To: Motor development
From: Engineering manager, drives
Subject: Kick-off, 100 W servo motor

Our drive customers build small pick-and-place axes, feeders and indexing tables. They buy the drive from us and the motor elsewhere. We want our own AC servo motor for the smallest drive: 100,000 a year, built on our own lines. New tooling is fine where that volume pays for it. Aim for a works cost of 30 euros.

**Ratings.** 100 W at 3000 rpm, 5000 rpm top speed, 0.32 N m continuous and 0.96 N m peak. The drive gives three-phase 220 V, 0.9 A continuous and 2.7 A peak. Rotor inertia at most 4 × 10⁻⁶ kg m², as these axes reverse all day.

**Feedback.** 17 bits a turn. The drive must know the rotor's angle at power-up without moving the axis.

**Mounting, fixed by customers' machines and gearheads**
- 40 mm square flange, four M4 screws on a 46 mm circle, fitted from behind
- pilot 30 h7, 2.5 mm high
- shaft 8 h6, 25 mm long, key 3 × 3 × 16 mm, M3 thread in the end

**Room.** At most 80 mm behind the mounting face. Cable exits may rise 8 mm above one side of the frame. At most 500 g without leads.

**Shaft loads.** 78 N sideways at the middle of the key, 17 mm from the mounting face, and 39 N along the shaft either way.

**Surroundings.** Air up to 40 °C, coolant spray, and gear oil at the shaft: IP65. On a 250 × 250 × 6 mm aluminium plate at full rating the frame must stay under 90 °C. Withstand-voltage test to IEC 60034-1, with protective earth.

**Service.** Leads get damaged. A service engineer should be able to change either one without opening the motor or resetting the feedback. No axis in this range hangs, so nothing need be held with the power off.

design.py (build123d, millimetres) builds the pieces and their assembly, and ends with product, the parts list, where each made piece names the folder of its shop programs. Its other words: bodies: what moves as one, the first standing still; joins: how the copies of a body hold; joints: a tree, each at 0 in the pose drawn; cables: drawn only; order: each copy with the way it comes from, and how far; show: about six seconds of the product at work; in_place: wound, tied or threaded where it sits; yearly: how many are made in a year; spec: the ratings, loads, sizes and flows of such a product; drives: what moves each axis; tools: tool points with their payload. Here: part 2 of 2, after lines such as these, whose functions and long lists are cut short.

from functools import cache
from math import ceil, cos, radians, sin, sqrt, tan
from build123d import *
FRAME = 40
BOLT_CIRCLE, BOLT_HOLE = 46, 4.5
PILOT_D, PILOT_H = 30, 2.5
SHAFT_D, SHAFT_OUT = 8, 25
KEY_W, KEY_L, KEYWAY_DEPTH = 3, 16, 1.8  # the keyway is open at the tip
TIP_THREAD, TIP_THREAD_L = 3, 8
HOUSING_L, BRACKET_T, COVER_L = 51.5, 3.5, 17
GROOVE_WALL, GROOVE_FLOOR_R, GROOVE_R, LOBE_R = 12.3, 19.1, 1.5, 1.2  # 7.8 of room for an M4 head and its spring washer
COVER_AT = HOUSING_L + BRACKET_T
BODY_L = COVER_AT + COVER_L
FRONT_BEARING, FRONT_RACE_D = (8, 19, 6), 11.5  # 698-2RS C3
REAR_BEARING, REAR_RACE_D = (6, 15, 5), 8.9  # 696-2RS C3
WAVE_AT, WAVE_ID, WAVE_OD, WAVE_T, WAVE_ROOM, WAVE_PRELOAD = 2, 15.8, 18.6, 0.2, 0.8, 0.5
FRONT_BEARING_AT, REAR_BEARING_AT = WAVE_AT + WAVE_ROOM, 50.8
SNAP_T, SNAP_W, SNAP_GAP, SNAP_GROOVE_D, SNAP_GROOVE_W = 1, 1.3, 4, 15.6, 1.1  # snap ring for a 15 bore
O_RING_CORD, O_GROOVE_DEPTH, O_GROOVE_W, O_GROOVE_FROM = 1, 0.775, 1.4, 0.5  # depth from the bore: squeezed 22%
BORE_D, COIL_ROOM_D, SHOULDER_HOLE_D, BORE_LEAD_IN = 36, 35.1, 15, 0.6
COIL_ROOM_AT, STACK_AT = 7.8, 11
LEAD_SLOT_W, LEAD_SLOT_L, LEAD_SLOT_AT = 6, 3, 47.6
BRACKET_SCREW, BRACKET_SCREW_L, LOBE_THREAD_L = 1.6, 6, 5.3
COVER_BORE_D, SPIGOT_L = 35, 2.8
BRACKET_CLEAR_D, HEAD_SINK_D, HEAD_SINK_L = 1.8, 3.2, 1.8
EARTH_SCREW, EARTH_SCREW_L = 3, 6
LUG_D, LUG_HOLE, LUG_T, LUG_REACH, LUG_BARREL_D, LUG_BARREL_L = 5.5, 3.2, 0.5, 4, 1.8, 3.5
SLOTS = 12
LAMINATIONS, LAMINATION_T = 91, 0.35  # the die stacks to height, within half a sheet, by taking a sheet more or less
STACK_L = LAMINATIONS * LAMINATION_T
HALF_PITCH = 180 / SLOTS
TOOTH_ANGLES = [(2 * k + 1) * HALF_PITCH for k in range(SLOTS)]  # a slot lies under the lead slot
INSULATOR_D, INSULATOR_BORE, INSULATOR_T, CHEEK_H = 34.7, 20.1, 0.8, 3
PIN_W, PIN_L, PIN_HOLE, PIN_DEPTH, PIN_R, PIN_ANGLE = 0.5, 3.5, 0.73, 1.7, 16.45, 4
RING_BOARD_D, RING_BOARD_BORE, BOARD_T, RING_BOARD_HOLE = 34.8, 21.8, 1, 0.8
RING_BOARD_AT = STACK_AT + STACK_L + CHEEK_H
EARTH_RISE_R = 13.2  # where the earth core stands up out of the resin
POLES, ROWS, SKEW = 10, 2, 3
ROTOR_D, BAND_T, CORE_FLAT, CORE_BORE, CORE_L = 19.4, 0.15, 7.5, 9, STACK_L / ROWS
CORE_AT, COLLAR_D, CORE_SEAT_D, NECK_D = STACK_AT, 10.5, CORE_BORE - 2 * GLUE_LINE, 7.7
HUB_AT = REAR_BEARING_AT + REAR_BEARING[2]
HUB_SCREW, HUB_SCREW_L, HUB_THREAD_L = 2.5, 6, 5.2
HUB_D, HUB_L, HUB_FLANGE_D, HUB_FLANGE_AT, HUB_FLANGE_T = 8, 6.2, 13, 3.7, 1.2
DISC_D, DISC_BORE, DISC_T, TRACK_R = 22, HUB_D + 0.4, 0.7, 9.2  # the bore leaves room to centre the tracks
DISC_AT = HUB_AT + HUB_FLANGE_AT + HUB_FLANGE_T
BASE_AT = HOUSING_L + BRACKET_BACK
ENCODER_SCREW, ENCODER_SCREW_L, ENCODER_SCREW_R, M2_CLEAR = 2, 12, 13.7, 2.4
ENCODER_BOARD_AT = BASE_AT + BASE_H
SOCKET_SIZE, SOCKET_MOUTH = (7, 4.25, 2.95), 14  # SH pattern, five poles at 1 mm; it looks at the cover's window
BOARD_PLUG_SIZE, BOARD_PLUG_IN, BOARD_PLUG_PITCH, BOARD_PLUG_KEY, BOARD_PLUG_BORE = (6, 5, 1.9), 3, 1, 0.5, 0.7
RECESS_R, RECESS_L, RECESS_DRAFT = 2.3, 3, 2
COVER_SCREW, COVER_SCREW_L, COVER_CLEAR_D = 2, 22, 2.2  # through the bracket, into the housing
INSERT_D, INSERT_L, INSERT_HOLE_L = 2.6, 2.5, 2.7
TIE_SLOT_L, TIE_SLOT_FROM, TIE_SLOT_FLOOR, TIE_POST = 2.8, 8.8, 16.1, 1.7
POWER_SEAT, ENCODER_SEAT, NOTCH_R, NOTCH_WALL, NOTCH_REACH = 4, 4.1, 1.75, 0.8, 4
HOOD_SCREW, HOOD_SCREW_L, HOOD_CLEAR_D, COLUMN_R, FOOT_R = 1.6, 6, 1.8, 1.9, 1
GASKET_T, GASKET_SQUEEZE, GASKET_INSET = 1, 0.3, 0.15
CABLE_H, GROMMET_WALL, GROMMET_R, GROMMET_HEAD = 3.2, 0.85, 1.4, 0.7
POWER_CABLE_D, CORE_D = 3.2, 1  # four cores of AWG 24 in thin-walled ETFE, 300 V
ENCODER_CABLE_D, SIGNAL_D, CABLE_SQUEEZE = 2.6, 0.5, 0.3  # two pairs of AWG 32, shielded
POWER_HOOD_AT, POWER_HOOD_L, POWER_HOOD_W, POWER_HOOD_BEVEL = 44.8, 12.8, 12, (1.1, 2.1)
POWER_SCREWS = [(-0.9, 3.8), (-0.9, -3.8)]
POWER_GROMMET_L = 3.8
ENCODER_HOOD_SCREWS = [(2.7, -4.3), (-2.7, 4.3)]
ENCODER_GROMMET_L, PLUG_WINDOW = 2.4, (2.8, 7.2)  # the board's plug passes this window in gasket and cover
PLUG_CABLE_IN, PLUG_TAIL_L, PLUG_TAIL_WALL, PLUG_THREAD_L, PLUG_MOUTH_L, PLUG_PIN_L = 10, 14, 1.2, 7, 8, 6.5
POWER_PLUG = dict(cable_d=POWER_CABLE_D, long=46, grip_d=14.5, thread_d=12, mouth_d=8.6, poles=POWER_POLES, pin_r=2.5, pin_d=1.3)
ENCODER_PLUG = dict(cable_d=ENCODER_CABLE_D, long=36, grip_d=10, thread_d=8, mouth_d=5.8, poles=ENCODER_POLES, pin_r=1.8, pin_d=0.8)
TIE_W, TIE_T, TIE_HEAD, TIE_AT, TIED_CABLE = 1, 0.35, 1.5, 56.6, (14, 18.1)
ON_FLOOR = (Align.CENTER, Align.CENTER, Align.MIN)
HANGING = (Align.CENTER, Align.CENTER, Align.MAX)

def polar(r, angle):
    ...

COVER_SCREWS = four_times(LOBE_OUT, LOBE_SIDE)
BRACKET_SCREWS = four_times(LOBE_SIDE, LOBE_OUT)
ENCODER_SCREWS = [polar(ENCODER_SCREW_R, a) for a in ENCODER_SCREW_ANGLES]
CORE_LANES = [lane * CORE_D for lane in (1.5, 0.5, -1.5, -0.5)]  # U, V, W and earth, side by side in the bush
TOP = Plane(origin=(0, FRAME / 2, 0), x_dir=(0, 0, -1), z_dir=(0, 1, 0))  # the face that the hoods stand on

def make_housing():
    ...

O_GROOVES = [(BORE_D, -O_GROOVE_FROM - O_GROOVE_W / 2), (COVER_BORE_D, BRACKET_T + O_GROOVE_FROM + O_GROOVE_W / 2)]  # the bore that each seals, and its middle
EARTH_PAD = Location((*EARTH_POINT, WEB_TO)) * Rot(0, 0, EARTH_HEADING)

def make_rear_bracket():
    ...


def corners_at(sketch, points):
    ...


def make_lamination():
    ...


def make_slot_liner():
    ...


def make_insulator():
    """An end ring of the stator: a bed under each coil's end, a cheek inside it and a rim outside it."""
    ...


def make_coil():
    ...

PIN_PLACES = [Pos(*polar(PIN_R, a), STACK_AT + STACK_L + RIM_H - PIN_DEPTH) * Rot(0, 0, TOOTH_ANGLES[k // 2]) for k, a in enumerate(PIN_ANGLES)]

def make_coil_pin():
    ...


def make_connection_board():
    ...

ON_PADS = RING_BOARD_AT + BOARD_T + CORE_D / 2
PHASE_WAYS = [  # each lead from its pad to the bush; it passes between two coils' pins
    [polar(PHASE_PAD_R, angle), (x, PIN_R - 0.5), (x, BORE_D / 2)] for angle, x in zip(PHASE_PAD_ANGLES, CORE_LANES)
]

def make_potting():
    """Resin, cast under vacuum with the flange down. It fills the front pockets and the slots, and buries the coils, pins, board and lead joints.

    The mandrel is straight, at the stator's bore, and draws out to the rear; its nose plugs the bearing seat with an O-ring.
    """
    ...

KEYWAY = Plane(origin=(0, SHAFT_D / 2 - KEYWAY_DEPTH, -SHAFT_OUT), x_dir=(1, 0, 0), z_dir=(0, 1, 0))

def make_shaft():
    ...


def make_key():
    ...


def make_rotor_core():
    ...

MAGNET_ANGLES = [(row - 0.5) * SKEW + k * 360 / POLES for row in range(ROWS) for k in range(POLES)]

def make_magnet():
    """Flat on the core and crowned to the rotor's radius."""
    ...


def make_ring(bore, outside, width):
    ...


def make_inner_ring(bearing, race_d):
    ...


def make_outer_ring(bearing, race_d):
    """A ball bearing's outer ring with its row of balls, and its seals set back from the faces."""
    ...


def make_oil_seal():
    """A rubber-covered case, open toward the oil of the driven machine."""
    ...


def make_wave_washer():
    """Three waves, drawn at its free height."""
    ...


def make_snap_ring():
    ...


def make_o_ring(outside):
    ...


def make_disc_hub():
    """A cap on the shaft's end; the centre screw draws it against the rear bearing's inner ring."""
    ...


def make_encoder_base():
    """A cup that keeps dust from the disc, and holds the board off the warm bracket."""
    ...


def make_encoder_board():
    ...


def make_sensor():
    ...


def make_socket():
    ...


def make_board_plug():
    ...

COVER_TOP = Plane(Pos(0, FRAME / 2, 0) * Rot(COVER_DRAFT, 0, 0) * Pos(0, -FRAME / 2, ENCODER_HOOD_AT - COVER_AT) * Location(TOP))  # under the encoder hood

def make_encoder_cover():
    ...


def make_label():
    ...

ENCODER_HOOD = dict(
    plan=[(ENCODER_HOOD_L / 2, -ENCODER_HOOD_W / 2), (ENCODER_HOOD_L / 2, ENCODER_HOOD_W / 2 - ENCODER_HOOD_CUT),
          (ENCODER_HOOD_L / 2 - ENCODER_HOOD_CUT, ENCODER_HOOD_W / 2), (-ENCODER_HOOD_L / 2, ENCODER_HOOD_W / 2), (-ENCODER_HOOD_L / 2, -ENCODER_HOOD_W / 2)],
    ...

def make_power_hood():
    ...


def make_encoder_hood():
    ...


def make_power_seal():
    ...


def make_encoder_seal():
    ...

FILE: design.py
# ================================================================ Plugs and small parts


def make_round_plug(plug):
    """A plug moulded on its cable: a tapered tail, a grip, and pins inside a threaded sleeve."""
    jacket, grip, thread, mouth = (plug[d] / 2 for d in ("cable_d", "grip_d", "thread_d", "mouth_d"))
    tip, floor = plug["long"], plug["long"] - PLUG_MOUTH_L
    tail = [(PLUG_CABLE_IN, 0), (PLUG_CABLE_IN, jacket), (0, jacket), (0, jacket + PLUG_TAIL_WALL), (PLUG_TAIL_L, grip)]
    front = [(tip - PLUG_THREAD_L, grip), (tip - PLUG_THREAD_L, thread), (tip, thread), (tip, mouth), (floor, mouth), (floor, 0)]
    with BuildPart() as body:
        with BuildSketch():
            Polygon(*tail, *front, align=None)
        revolve(axis=Axis.X)
        with BuildSketch(Plane.YZ.offset(floor)):
            with PolarLocations(plug["pin_r"], plug["poles"]):
                Circle(plug["pin_d"] / 2)
        extrude(amount=PLUG_PIN_L)
    return body.part


def make_cable_tie():
    """Round the cover's post and the power cable."""
    post = (GROOVE_WALL - TIE_POST / 2, FRAME / 2 - TIE_POST / 2)
    along = Vector(*TIED_CABLE) - Vector(*post)
    with BuildPart() as tie:
        with BuildSketch():
            for grow, mode in ((TIE_T, Mode.ADD), (0, Mode.SUBTRACT)):
                small, large = TIE_POST * 0.56 + grow, POWER_CABLE_D / 2 + grow
                turn = (large - small) / along.length
                sides = [along.normalized() * -turn + along.normalized().rotate(Axis.Z, way) * sqrt(1 - turn**2) for way in (90, -90)]
                with BuildLine():
                    a, b, c, d = (Vector(*at) + side * r for at, r in ((post, small), (TIED_CABLE, large)) for side in sides)
                    ThreePointArc(a, Vector(*post) - along.normalized() * small, b)
                    Line(b, d)
                    ThreePointArc(d, Vector(*TIED_CABLE) + along.normalized() * large, c)
                    Line(c, a)
                make_face(mode=mode)
        extrude(amount=TIE_W / 2, both=True)
        with Locations(Pos(*TIED_CABLE) * Rot(0, 0, -45) * Pos(POWER_CABLE_D / 2 + 0.05, 0)):
            Box(TIE_HEAD - TIE_T, TIE_HEAD, TIE_HEAD, align=(Align.MIN, Align.CENTER, Align.CENTER))
    return tie.part


def make_earth_lug():
    with BuildPart() as lug:
        with BuildSketch():
            Circle(LUG_D / 2)
            Rectangle(LUG_REACH + LUG_BARREL_L, LUG_BARREL_D / 2, align=(Align.MIN, Align.CENTER))
            Circle(LUG_HOLE / 2, mode=Mode.SUBTRACT)
        extrude(amount=LUG_T)
        with BuildSketch(Plane.YZ.offset(LUG_REACH)):
            with Locations((0, LUG_BARREL_D / 2 + 0.1)):
                Circle(LUG_BARREL_D / 2)
                Circle(CORE_D / 2, mode=Mode.SUBTRACT)
        extrude(amount=LUG_BARREL_L)
    return lug.part


def make_insert():
    with BuildPart() as insert:
        Cylinder(INSERT_D / 2, INSERT_L, align=HANGING)
        Hole(HOOD_SCREW / 2)
    return insert.part


def make_pan_screw(d, length):
    """ISO 7045, with a cross recess."""
    head_r, head_h, point_r, point_l = d, 0.8 * d, 0.38 * d, 0.12 * d
    with BuildPart() as screw:
        with BuildSketch(Plane.XZ) as half:
            Polygon((0, -length), (point_r, -length), (d / 2, point_l - length), (d / 2, 0), (head_r, 0), (head_r, head_h), (0, head_h), align=None)
            fillet(corners_at(half, [(head_r, head_h)]), head_h / 2)
        revolve(axis=Axis.Z)
        with BuildSketch(Plane.XY.offset(head_h)):
            Rectangle(d, d / 4)
            Rectangle(d / 4, d)
        extrude(amount=-0.6 * head_h, mode=Mode.SUBTRACT)
    return screw.part


def make_cap_screw(d, length, head_d=3, key=1.5):
    """ISO 4762."""
    with BuildPart() as screw:
        Cylinder(d / 2, length, align=HANGING)
        chamfer(screw.edges().group_by(Axis.Z)[0], 0.12 * d)
        Cylinder(head_d / 2, d, align=ON_FLOOR)
        with BuildSketch(Plane.XY.offset(d)):
            RegularPolygon(key / 2, 6, major_radius=False)
        extrude(amount=-0.55 * d, mode=Mode.SUBTRACT)
    return screw.part


# ================================================================ Where the pieces stand

MOTOR = Location(Plane(origin=(0, 0, FRAME / 2), x_dir=(0, -1, 0), z_dir=(-1, 0, 0)))
ON_POWER_HOOD = MOTOR * Pos(0, 0, POWER_HOOD_AT) * Location(TOP)
ON_ENCODER_HOOD = MOTOR * Pos(0, 0, COVER_AT) * Location(COVER_TOP)
ON_LUG = MOTOR * Pos(0, 0, HOUSING_L) * EARTH_PAD
ON_SOCKET = MOTOR * Pos(0, SOCKET_MOUTH, ENCODER_BOARD_AT + BOARD_T)


ON_POWER_PLUG = Pos(1, -31.5, 7.5) * Rot(0, 0, -20)
ON_ENCODER_PLUG = Pos(20.5, 4.9, 5.2) * Rot(0, 0, -31)


def at_depth(z, x=0, y=0, turn=0):
    return MOTOR * Pos(x, y, z) * Rot(0, 0, turn)


if __name__ == "__main__":
    lamination, liner, insulator, coil, pin = make_lamination(), make_slot_liner(), make_insulator(), make_coil(), make_coil_pin()
    core, magnet = make_rotor_core(), make_magnet()
    bracket_screw = make_cap_screw(BRACKET_SCREW, BRACKET_SCREW_L)
    encoder_screw = make_pan_screw(ENCODER_SCREW, ENCODER_SCREW_L)
    cover_screw = make_pan_screw(COVER_SCREW, COVER_SCREW_L)
    hood_screw = make_pan_screw(HOOD_SCREW, HOOD_SCREW_L)
    insert = make_insert()
    assembly = Compound(children=[
        MOTOR * make_housing(),  # Housing-1
        at_depth(HOUSING_L) * make_rear_bracket(),  # Rear bracket-1
        *[at_depth(COVER_AT - HEAD_SINK_L, x, y) * bracket_screw for x, y in BRACKET_SCREWS],  # Bracket screw
        at_depth(HOUSING_L + O_GROOVES[0][1]) * make_o_ring(BORE_D),  # Housing O-ring-1
        at_depth(HOUSING_L + O_GROOVES[1][1]) * make_o_ring(COVER_BORE_D),  # Cover O-ring-1
        ON_LUG * make_earth_lug(),  # Earth lug-1
        ON_LUG * Pos(0, 0, LUG_T) * make_pan_screw(EARTH_SCREW, EARTH_SCREW_L),  # Earth screw-1
        *[at_depth(STACK_AT + k * LAMINATION_T) * lamination for k in range(LAMINATIONS)],  # Lamination
        *[at_depth(STACK_AT - INSULATOR_T, turn=angle - HALF_PITCH) * liner for angle in TOOTH_ANGLES],  # Slot liner
        at_depth(STACK_AT) * Rot(180, 0, 0) * insulator,  # Insulator-1
        at_depth(STACK_AT + STACK_L) * insulator,  # Insulator-2
        *[at_depth(STACK_AT, turn=angle) * coil for angle in TOOTH_ANGLES],  # Coil
        *[MOTOR * place * pin for place in PIN_PLACES],  # Coil pin
        at_depth(RING_BOARD_AT) * make_connection_board(),  # Connection board-1
        at_depth(STACK_AT) * make_potting(),  # Potting-1
        MOTOR * make_shaft(),  # Shaft-1
        MOTOR * Location(KEYWAY) * make_key(),  # Key-1
        at_depth(CORE_AT) * core,  # Rotor core-1
        at_depth(CORE_AT + ROWS * CORE_L) * Rot(0, 180, 0) * core,  # Rotor core-2
        *[at_depth(CORE_AT + (k // POLES + 0.5) * CORE_L, turn=angle) * magnet for k, angle in enumerate(MAGNET_ANGLES)],  # Magnet
        at_depth(CORE_AT) * make_ring(ROTOR_D - 2 * BAND_T, ROTOR_D, ROWS * CORE_L),  # Magnet wrap-1
        at_depth(FRONT_BEARING_AT) * make_inner_ring(FRONT_BEARING, FRONT_RACE_D),  # Front inner ring-1
        at_depth(FRONT_BEARING_AT) * make_outer_ring(FRONT_BEARING, FRONT_RACE_D),  # Front outer ring-1
        at_depth(REAR_BEARING_AT) * make_inner_ring(REAR_BEARING, REAR_RACE_D),  # Rear inner ring-1
        at_depth(REAR_BEARING_AT) * make_outer_ring(REAR_BEARING, REAR_RACE_D),  # Rear outer ring-1
        at_depth(REAR_BEARING_AT - SNAP_T) * make_snap_ring(),  # Snap ring-1
        at_depth(WAVE_AT + WAVE_ROOM / 2) * make_wave_washer(),  # Wave washer-1
        at_depth(-PILOT_H) * make_oil_seal(),  # Oil seal-1
        at_depth(HUB_AT) * make_disc_hub(),  # Disc hub-1
        at_depth(DISC_AT) * make_ring(DISC_BORE, DISC_D, DISC_T),  # Code disc-1
        at_depth(HUB_AT + HUB_L) * make_pan_screw(HUB_SCREW, HUB_SCREW_L),  # Hub screw-1
        at_depth(BASE_AT) * make_encoder_base(),  # Encoder base-1
        at_depth(ENCODER_BOARD_AT) * make_encoder_board(),  # Encoder board-1
        at_depth(ENCODER_BOARD_AT, 0, -TRACK_R) * make_sensor(),  # Encoder sensor-1
        ON_SOCKET * make_socket(),  # Board socket-1
        ON_SOCKET * make_board_plug(),  # Board plug-1
        *[at_depth(ENCODER_BOARD_AT + BOARD_T, x, y) * encoder_screw for x, y in ENCODER_SCREWS],  # Encoder screw
        at_depth(COVER_AT) * make_encoder_cover(),  # Encoder cover-1
        *[at_depth(BODY_L - RECESS_L, x, y) * cover_screw for x, y in COVER_SCREWS],  # Cover screw
        *[ON_ENCODER_HOOD * Pos(x, y) * insert for x, y in ENCODER_HOOD_SCREWS],  # Hood insert
        at_depth(BODY_L) * make_label(),  # Label-1
        ON_POWER_HOOD * make_power_seal(),  # Power seal-1
        ON_POWER_HOOD * make_power_hood(),  # Power hood-1
        *[ON_POWER_HOOD * Pos(x, y, POWER_SEAT) * hood_screw for x, y in POWER_SCREWS],  # Hood screw
        ON_ENCODER_HOOD * make_encoder_seal(),  # Encoder seal-1
        ON_ENCODER_HOOD * make_encoder_hood(),  # Encoder hood-1
        *[ON_ENCODER_HOOD * Pos(x, y, ENCODER_SEAT) * hood_screw for x, y in ENCODER_HOOD_SCREWS],  # Hood screw
        at_depth(TIE_AT) * make_cable_tie(),  # Cable tie-1
        ON_POWER_PLUG * make_round_plug(POWER_PLUG),  # Power plug-1
        ON_ENCODER_PLUG * make_round_plug(ENCODER_PLUG),  # Encoder plug-1
    ])


# ================================================================ Cables

FORWARD, BACKWARD, UP, DOWN = [1, 0, 0], [-1, 0, 0], [0, 0, 1], [0, 0, -1]


def on(place, point, way):
    """A point of a cable and its direction there, given in a piece's coordinates."""
    at = (place * Pos(*point)).position
    return list(at), list(((place * Pos(*(Vector(point) + Vector(way)))).position - at).normalized())


def cable(d, finish, *stations):
    """A station is a point with its direction, or a bare point that the cable passes smoothly."""
    points = [Vector(s[0] if len(s) == 2 else s) for s in stations]
    through = []
    for k, station in enumerate(stations):
        way = Vector(station[1]) if len(station) == 2 else (points[k + 1] - points[k]).normalized() + (points[k] - points[k - 1]).normalized()
        through.append(["frame", [round(v, 2) for v in points[k]], [round(v, 3) for v in way.normalized()]])
    return {"d": d, "finish": finish, "through": through}


POWER_JACKET_FROM = POWER_HOOD_L / 2 - POWER_GROMMET_L
ON_ENCODER_EXIT = ON_ENCODER_HOOD * Location(ENCODER_HOOD["exit"]) * Pos(0, CABLE_H, 0)
LAY = CORE_D / sqrt(2)  # the four cores lie on this radius

power_cable = cable(
    POWER_CABLE_D, "black rubber",
    on(ON_POWER_HOOD, (POWER_JACKET_FROM, 0, CABLE_H), FORWARD), on(ON_POWER_HOOD, (POWER_HOOD_L / 2, 0, CABLE_H), FORWARD),
    (-33.8, -2.4, 43.1), (-32.5, -8, 42.4), (-35.7, -13.8, 41.3), (-42.5, -15.6, 38), (-49.5, -14.7, 37.6),
    on(MOTOR, (*TIED_CABLE, TIE_AT), UP), (-63, -14.6, 37.5), (-69.5, -15.5, 35.2), (-75.4, -18, 31.5), (-78.3, -20, 24.5),
    (-77.5, -21, 16.5), (-74.2, -21.6, 9.6), (-68, -21.5, 4.8), (-59.5, -19.7, 3.3), (-49, -16.8, 3.3), (-38.5, -14.7, 3),
    (-30, -15, 2.6), (-20.5, -18.8, 2.6), on(ON_POWER_PLUG, (0, 0, 0), FORWARD), on(ON_POWER_PLUG, (PLUG_CABLE_IN, 0, 0), FORWARD),
)
encoder_cable = cable(
    ENCODER_CABLE_D, "black rubber",
    on(ON_ENCODER_EXIT, (0, 0, -ENCODER_GROMMET_L), UP), on(ON_ENCODER_EXIT, (0, 0, 0), UP),
    (-61.3, 9.8, 42.8), (-63.5, 14.6, 40.2), (-68.6, 15.2, 35.8), (-73.6, 14.8, 32.2), (-75, 14.8, 21), (-74.4, 15.4, 9.6), (-69.5, 16.2, 4.4),
    (-60, 16.5, 2.2), (-45, 17, 1.6), (-28, 20, 1.5), (-12, 23, 1.5), (-1, 22.2, 1.5), (11, 13, 2.6),
    on(ON_ENCODER_PLUG, (0, 0, 0), FORWARD), on(ON_ENCODER_PLUG, (PLUG_CABLE_IN, 0, 0), FORWARD),
)

# Cores of the power cable: colour, and place in the jacket seen along it
CORES = [("red plastic", (-LAY, 0)), ("white plastic", (0, -LAY)), ("black plastic", (LAY, 0)), ("#4fa85a plastic", (0, LAY))]
OUTWARD, CORE_BEND = (0, 1, 0), 3 * CORE_D


def through_hood(k):
    """The four cores pass the pins and rise through the bush side by side, and bend forward into the jacket."""
    y, z = CORES[k][1]
    in_bush = [on(MOTOR, (CORE_LANES[k], r, LEAD_SLOT_AT), OUTWARD) for r in (PIN_R, FRAME / 2 + GASKET_T / 2)]
    return [*in_bush, *[on(ON_POWER_HOOD, (x, y, CABLE_H + z), FORWARD) for x in (0.5, POWER_JACKET_FROM)]]


phase_leads = [
    cable(CORE_D, CORES[k][0], on(MOTOR, (*pad, ON_PADS), (1.6 * (bend[0] - pad[0]), bend[1] - pad[1], 0)), *through_hood(k))
    for k, (pad, bend, _) in enumerate(PHASE_WAYS)
]
# The earth core stands up out of the resin; the bracket's window passes over its lug, which is then laid down and screwed on from behind
earth_lead = cable(
    CORE_D, CORES[3][0], *[on(ON_LUG, (LUG_REACH + x, 0, LUG_BARREL_D / 2 + 0.1), FORWARD) for x in (LUG_BARREL_L / 2, LUG_BARREL_L)],
    on(MOTOR, (CORE_LANES[3], EARTH_RISE_R, LEAD_SLOT_AT + CORE_BEND + 0.4), DOWN), *through_hood(3),
)

SIGNALS = ["blue plastic", "#1c3c8c plastic", "red plastic", "black plastic", "grey plastic"]  # T+, T-, 5 V, 0 V and shield
SIGNAL_LAY = [polar(SIGNAL_D, angle) for angle in (108, 180, 36, 252, 324)]

def board_lead(k):
    """From its pole of the board's plug straight up through the window, and into the jacket."""
    x, mouth = (len(SIGNALS) // 2 - k) * BOARD_PLUG_PITCH, BOARD_PLUG_SIZE[1] - BOARD_PLUG_IN
    in_plug = [on(ON_SOCKET, (x, y, SOCKET_SIZE[2] / 2), OUTWARD) for y in (mouth - 1, mouth)]
    in_window = on(ON_ENCODER_HOOD, (-0.7, -0.6 * x - 1.2, GASKET_T), UP)
    return cable(SIGNAL_D, SIGNALS[k], *in_plug, in_window, on(ON_ENCODER_EXIT, (*SIGNAL_LAY[k], -ENCODER_GROMMET_L), UP))


signal_leads = [board_lead(k) for k in range(len(SIGNALS))]


# ================================================================ Product


def copies(name, count):
    return [f"{name}-{k + 1}" for k in range(count)]


def put(names, way, travel):
    return {"put": [names] if isinstance(names, str) else names, "from": [round(v, 4) for v in way], "travel": travel}


def way_of(place, way):
    return on(place, (0, 0, 0), way)[1]


def made(folder, material, finish, **more):
    return {"folder": folder, "material": material, "finish": finish, **more}


def bought(name, material, finish, grams, **more):
    return {"bought": name, "material": material, "finish": finish, "grams": grams, **more}


SHEETS, LINERS, COILS, PINS = copies("Lamination", LAMINATIONS), copies("Slot liner", SLOTS), copies("Coil", SLOTS), copies("Coil pin", 2 * SLOTS)
MAGNETS = copies("Magnet", ROWS * POLES)
BLACK_PAINT, BLACK_PLASTIC = "#1b1b1b paint", "#1d1d1d plastic"

product = {
    "name": "AC servo motor, 100 W, 40 mm flange",
    "yearly": 100000,
    "pieces": {
        "Housing": made("housing", "aluminium A380", BLACK_PAINT),
        "Rear bracket": made("rear_bracket", "aluminium A380", BLACK_PAINT),
        "Lamination": made("lamination", "electrical steel M270-35A", "steel"),  # the strip comes annealed, and varnished to insulate sheet from sheet
        "Slot liner": made("slot_liner", "PET", "white plastic", flexible=True),
        "Insulator": made("insulator", "PBT-GF30 V0", "#e6dfc6 plastic"),
        "Coil pin": made("coil_pin", "brass C260", "tin"),
        "Connection board": made("connection_board", "FR4", "green paint"),
        "Shaft": made("shaft", "steel C45", "steel"),
        "Rotor core": made("rotor_core", "sintered steel", "steel"),
        "Disc hub": made("disc_hub", "aluminium 6061-T6", "aluminium"),
        "Encoder base": made("encoder_base", "PPS-GF40", BLACK_PLASTIC),
        "Encoder board": made("encoder_board", "FR4", "green paint"),
        "Encoder cover": made("encoder_cover", "PBT-GF30 V0", BLACK_PLASTIC),
        "Label": made("label", "PET", "#d8d8d2 plastic"),
        "Power hood": made("power_hood", "PA6-GF30 V0", BLACK_PLASTIC),
        "Encoder hood": made("encoder_hood", "PA6-GF30 V0", BLACK_PLASTIC),
        "Power seal": made("power_seal", "rubber NBR", "black rubber"),
        "Encoder seal": made("encoder_seal", "rubber NBR", "black rubber"),
        "Coil": bought("enamelled copper winding wire 0.236 mm, grade 2, class F, 75 turns, 2.3 ohm", "copper", "copper", 2.25),  # bought as wire, and wound here
        "Potting": bought("mineral-filled epoxy potting resin, class F, 1.8 g/cm3", "resin", "#c9a25a plastic", 11),
        "Magnet": bought("NdFeB magnet N45SH, 15.8 x 4.8 x 2.05, nickel plated", "NdFeB", "nickel", 1.11),
        "Magnet wrap": bought("glass-fibre banding tape with resin, 0.15 mm", "glass fibre", "#c8c08a plastic", 0.5),
        "Key": bought("parallel key DIN 6885 AB 3 x 3 x 16", "steel C45", "steel", 1.1),
        "Front inner ring": {"bought": "BEARING 698"},
        "Front outer ring": {"bought": "BEARING 698"},
        "Rear inner ring": {"bought": "BEARING 696"},
        "Rear outer ring": {"bought": "BEARING 696"},
        "Wave washer": bought("wave spring washer 15.8 x 18.6 x 0.2, 1.3 high, 20 N at 0.8", "spring steel", "blackened steel", 0.12, flexible=True),
        "Snap ring": bought("internal retaining snap ring (circlip) for a 15 mm bore, 1 thick", "spring steel", "blackened steel", 0.4, flexible=True),
        "Oil seal": bought("radial shaft seal 8 x 16 x 4 NBR", "rubber NBR", "black rubber", 0.9),
        "Housing O-ring": {"bought": f"ORING {BORE_D - 2 * O_RING_CORD}x{O_RING_CORD}", "material": "rubber NBR"},
        "Cover O-ring": {"bought": f"ORING {COVER_BORE_D - 2 * O_RING_CORD}x{O_RING_CORD}", "material": "rubber NBR"},
        "Code disc": bought("reflective glass code disc 22 x 8.4 x 0.7, 256 lines and an absolute code track", "glass", "chrome", 0.6),
        "Encoder sensor": bought("reflective absolute encoder chip with its own LED (iC-PZ type), QFN 5 x 5, 5 V, 125 C", "epoxy", "black plastic", 0.06),
        "Board socket": bought("side-entry socket, SH pattern, 5 poles at 1 mm, 1 A 50 V, 105 C", "PA6", "#e6dfc6 plastic", 0.1),
        "Board plug": bought("keyed plug with crimp contacts, SH pattern, 5 poles, 1 A 50 V, 105 C", "PBT-GF30", "white plastic", 0.06),
        "Earth lug": bought("toothed locking ring terminal M3, crimped earth lug, tinned", "copper", "tin", 0.13),
        "Hood insert": {"bought": f"INSERT M{HOOD_SCREW}x{INSERT_L}", "finish": "brass"},
        "Power plug": bought("M12 S-coded cable plug with pins, 3 poles and earth, 630 V, moulded on the power cable, IP65 mated", "PA6 V0", BLACK_PLASTIC, 10),
        "Encoder plug": bought("M8 B-coded cable plug with pins, 5 poles, 30 V, moulded on the encoder cable, IP65 mated", "PA6 V0", BLACK_PLASTIC, 4),
        "Cable tie": bought("miniature cable tie", "PA6", "#c4c4c8 plastic", 0.02, flexible=True),
        # The machine screws come with a locking patch, all but the earth screw, which the lug's teeth lock
        "Bracket screw": {"bought": f"ISO4762 M{BRACKET_SCREW}x{BRACKET_SCREW_L}"},
        "Earth screw": {"bought": f"ISO7045 M{EARTH_SCREW}x{EARTH_SCREW_L}"},
        "Hub screw": {"bought": f"ISO7045 M{HUB_SCREW}x{HUB_SCREW_L}"},
        "Encoder screw": {"bought": f"ISO7045 M{ENCODER_SCREW}x{ENCODER_SCREW_L}"},
        "Cover screw": {"bought": f"ISO7045 M{COVER_SCREW}x{COVER_SCREW_L}", "finish": "blackened steel"},
        "Hood screw": {"bought": f"ISO7045 M{HOOD_SCREW}x{HOOD_SCREW_L}", "finish": "blackened steel"},
    },
    "bodies": {
        "frame": ["Housing-1"],
        "rotor": ["Shaft-1", "Key-1", *copies("Rotor core", ROWS), *MAGNETS, "Magnet wrap-1", "Front inner ring-1", "Rear inner ring-1",
                  "Disc hub-1", "Code disc-1", "Hub screw-1"],
    },
    "joins": [
        *[[sheet, before, "press"] for before, sheet in zip(SHEETS, SHEETS[1:])],  # the die presses each sheet's half-shears into the next one's
        *[[sheet, "Housing-1", "press"] for sheet in SHEETS],  # the warm housing shrinks onto the stack
        ["Insulator-1", SHEETS[0], "glue"], ["Insulator-2", SHEETS[-1], "glue"],
        *[[coil, "Insulator-2", "tie"] for coil in COILS],  # wound tight round the tooth and both insulators, then potted
        *[[pin, "Insulator-2", "glue"] for pin in PINS],  # the rim is too thin for a press fit
        *[[pin, COILS[k // 2], "solder"] for k, pin in enumerate(PINS)],
        *[[pin, "Connection board-1", "solder"] for pin in PINS],
        *[["Potting-1", part, "glue"] for part in ("Insulator-1", "Insulator-2", "Connection board-1", "Housing-1")],
        ["Snap ring-1", "Rear bracket-1", "snap"],
        ["Oil seal-1", "Housing-1", "press"],
        *[[part, "Shaft-1", "press"] for part in ("Key-1", "Front inner ring-1", "Rear inner ring-1")],
        *[[core, "Shaft-1", "glue"] for core in copies("Rotor core", ROWS)],  # retaining compound; the flat carries the torque
        *[[magnet, f"Rotor core-{k // POLES + 1}", "glue"] for k, magnet in enumerate(MAGNETS)],
        *[["Magnet wrap-1", MAGNETS[row * POLES], "glue"] for row in range(ROWS)],
        ["Code disc-1", "Disc hub-1", "glue"],
        ["Hub screw-1", "Shaft-1", "glue"],  # thread locker, as the shaft turns both ways
        *[[part, "Encoder board-1", "solder"] for part in ("Encoder sensor-1", "Board socket-1")],
        *[[insert, "Encoder cover-1", "press"] for insert in copies("Hood insert", 2)],  # knurled, and set hot
        ["Board plug-1", "Board socket-1", "press"],  # a friction lock, parted by hand
        ["Label-1", "Encoder cover-1", "glue"],
        ["Cable tie-1", "Encoder cover-1", "tie"],
    ],
    "joints": [{"name": "shaft", "type": "hinge", "on": "frame", "moves": "rotor", "at": [0, 0, FRAME / 2], "axis": FORWARD}],
    "drives": [{"joint": "shaft", "by": ["Coil-1", "Magnet-1"], "rated": 0.32, "peak": 0.96, "speed": 5000 * 6, "brake": False}],
    "tools": [{"on": "Shaft-1", "at": [SHAFT_OUT - KEY_L / 2, 0, FRAME / 2], "payload_kg": 8}],  # the rated side load of 78 N, as a weight
    # Supply rails, both from the servo drive, which also holds the overload trip and the stop circuit:
    #   U, V, W: 220 V three-phase, 0.9 A rated and 2.7 A peak, by the power plug and cable to the connection board and its twelve coils.
    #   Earth: by the power cable's green core to the M3 lug on the rear bracket. Bracket and housing are of one alloy, and eight screws
    #   draw their bare, turned faces together.
    #   5 V, 0.1 A: by the encoder plug and cable to the encoder board and its sensor; a regulator gives 3.3 V to controller and memory.
    #   The angle returns on the RS-485 pair of the same cable. It is absolute within a turn, so with the stored offset the drive knows
    #   the poles at power-up, without moving the shaft; turns are counted from there on. There is no brake.
    # Heat: the rating holds on a 250 x 250 x 6 aluminium plate. 35 W of loss at 1.1 K/W bring the frame to 80 C in air of 40 C.
    "cables": [power_cable, encoder_cable, *phase_leads, earth_lead, *signal_leads],
    "order": [
        {"put": ["Housing-1"]},
        {"group": "stack", "steps": [{"put": [SHEETS[0]]}, *[put(sheet, BACKWARD, 5) for sheet in SHEETS[1:]]]},  # in the die, which it leaves as one block
        {"group": "stator", "steps": [
            {"put": ["@stack"]},
            put(LINERS, BACKWARD, 36), put("Insulator-1", FORWARD, 10), put("Insulator-2", BACKWARD, 10), put(PINS, BACKWARD, 8),
            *[{"put": [coil], "in_place": "wound"} for coil in COILS],
            put("Connection board-1", BACKWARD, 8),
        ]},
        put("@stator", BACKWARD, 50),
        # The power seal comes on its cable, and the three phases are soldered on. Its bush and the hood's screws shut the housing for the resin
        put("Power seal-1", UP, 10), put("Power hood-1", UP, 10), put(copies("Hood screw", 4)[:2], UP, 12),
        {"put": ["Potting-1"], "in_place": "poured"},
        put("Wave washer-1", BACKWARD, 55),
        {"group": "bracket", "steps": [
            {"put": ["Rear bracket-1"]},
            put("Housing O-ring-1", FORWARD, 8), put("Cover O-ring-1", BACKWARD, 8),
            put(["Rear inner ring-1", "Rear outer ring-1"], FORWARD, 14), put("Snap ring-1", FORWARD, 8),
        ]},
        {"group": "rotor", "steps": [
            {"put": ["Shaft-1"]},
            put("Rotor core-1", BACKWARD, 55), put("Rotor core-2", BACKWARD, 40),
            *[put(magnet, way_of(MOTOR, (*polar(1, angle), 0)), 8) for magnet, angle in zip(MAGNETS, MAGNET_ANGLES)],
            {"put": ["Magnet wrap-1"], "in_place": "wound"},
            put(["Front inner ring-1", "Front outer ring-1"], FORWARD, 38),
            put("@bracket", BACKWARD, 16),  # pressed on by the inner ring, through the register
        ]},
        put("@rotor", BACKWARD, 80), put(copies("Bracket screw", 4), BACKWARD, 15),
        put("Earth lug-1", BACKWARD, 8), put("Earth screw-1", BACKWARD, 12),
        put("Oil seal-1", FORWARD, 30),
        put("Encoder base-1", BACKWARD, 10), put("Disc hub-1", BACKWARD, 12), put("Hub screw-1", BACKWARD, 12),
        # With the hub clamped and the shaft turning in its own bearings, a camera centres the disc's tracks to 0.002, and UV light sets the glue
        put("Code disc-1", BACKWARD, 8),
        {"group": "board", "steps": [{"put": ["Encoder board-1"]}, put("Encoder sensor-1", FORWARD, 5), put("Board socket-1", BACKWARD, 5)]},
        # Then a turn against a master encoder stores the commutation offset and a map of the error that is left
        put("@board", BACKWARD, 10), put(copies("Encoder screw", 2), BACKWARD, 18),
        {"group": "cover", "steps": [{"put": ["Encoder cover-1"]}, put(copies("Hood insert", 2), way_of(ON_ENCODER_HOOD, UP), 6)]},
        put("@cover", BACKWARD, 20), put(copies("Cover screw", 4), BACKWARD, 30),
        # The encoder's cable comes finished and tested, with its seal and plugs, and is plugged in from outside
        put("Encoder seal-1", way_of(ON_ENCODER_HOOD, UP), 10), put("Board plug-1", UP, 15),
        put("Encoder hood-1", way_of(ON_ENCODER_HOOD, UP), 10), put(copies("Hood screw", 4)[2:], way_of(ON_ENCODER_HOOD, UP), 12),
        {"put": ["Cable tie-1"], "in_place": "tied"},
        # Both plugs come moulded on their leads, and are shown last, where the leads are laid
        put("Power plug-1", way_of(ON_POWER_PLUG, FORWARD), 20), put("Encoder plug-1", way_of(ON_ENCODER_PLUG, FORWARD), 20),
        put("Label-1", BACKWARD, 10), put("Key-1", UP, 8),
    ],
    "show": [
        {"move": {"shaft": 90}, "seconds": 0.7}, {"move": {"shaft": 180}, "seconds": 0.7}, {"move": {"shaft": -180}, "seconds": 1.4},
        {"move": {"shaft": 1080}, "seconds": 2.2, "steady": True}, {"move": {"shaft": 720}, "seconds": 1},
    ],
    "spec": {
        "grams": 500,
        "volts": 220, "watts": 100, "ip": 65,
        "mates": [["Housing-1", f"PCD {BOLT_CIRCLE}"], ["Shaft-1", f"M{TIP_THREAD}"]],
        "loads": [{"on": "Shaft-1", "newtons": 78, "way": DOWN, "at": [SHAFT_OUT - KEY_L / 2, 0, FRAME / 2]}, {"on": "Shaft-1", "newtons": 39, "way": BACKWARD},
                  {"joint": "shaft", "newton_metres": 0.96}],
    },
}
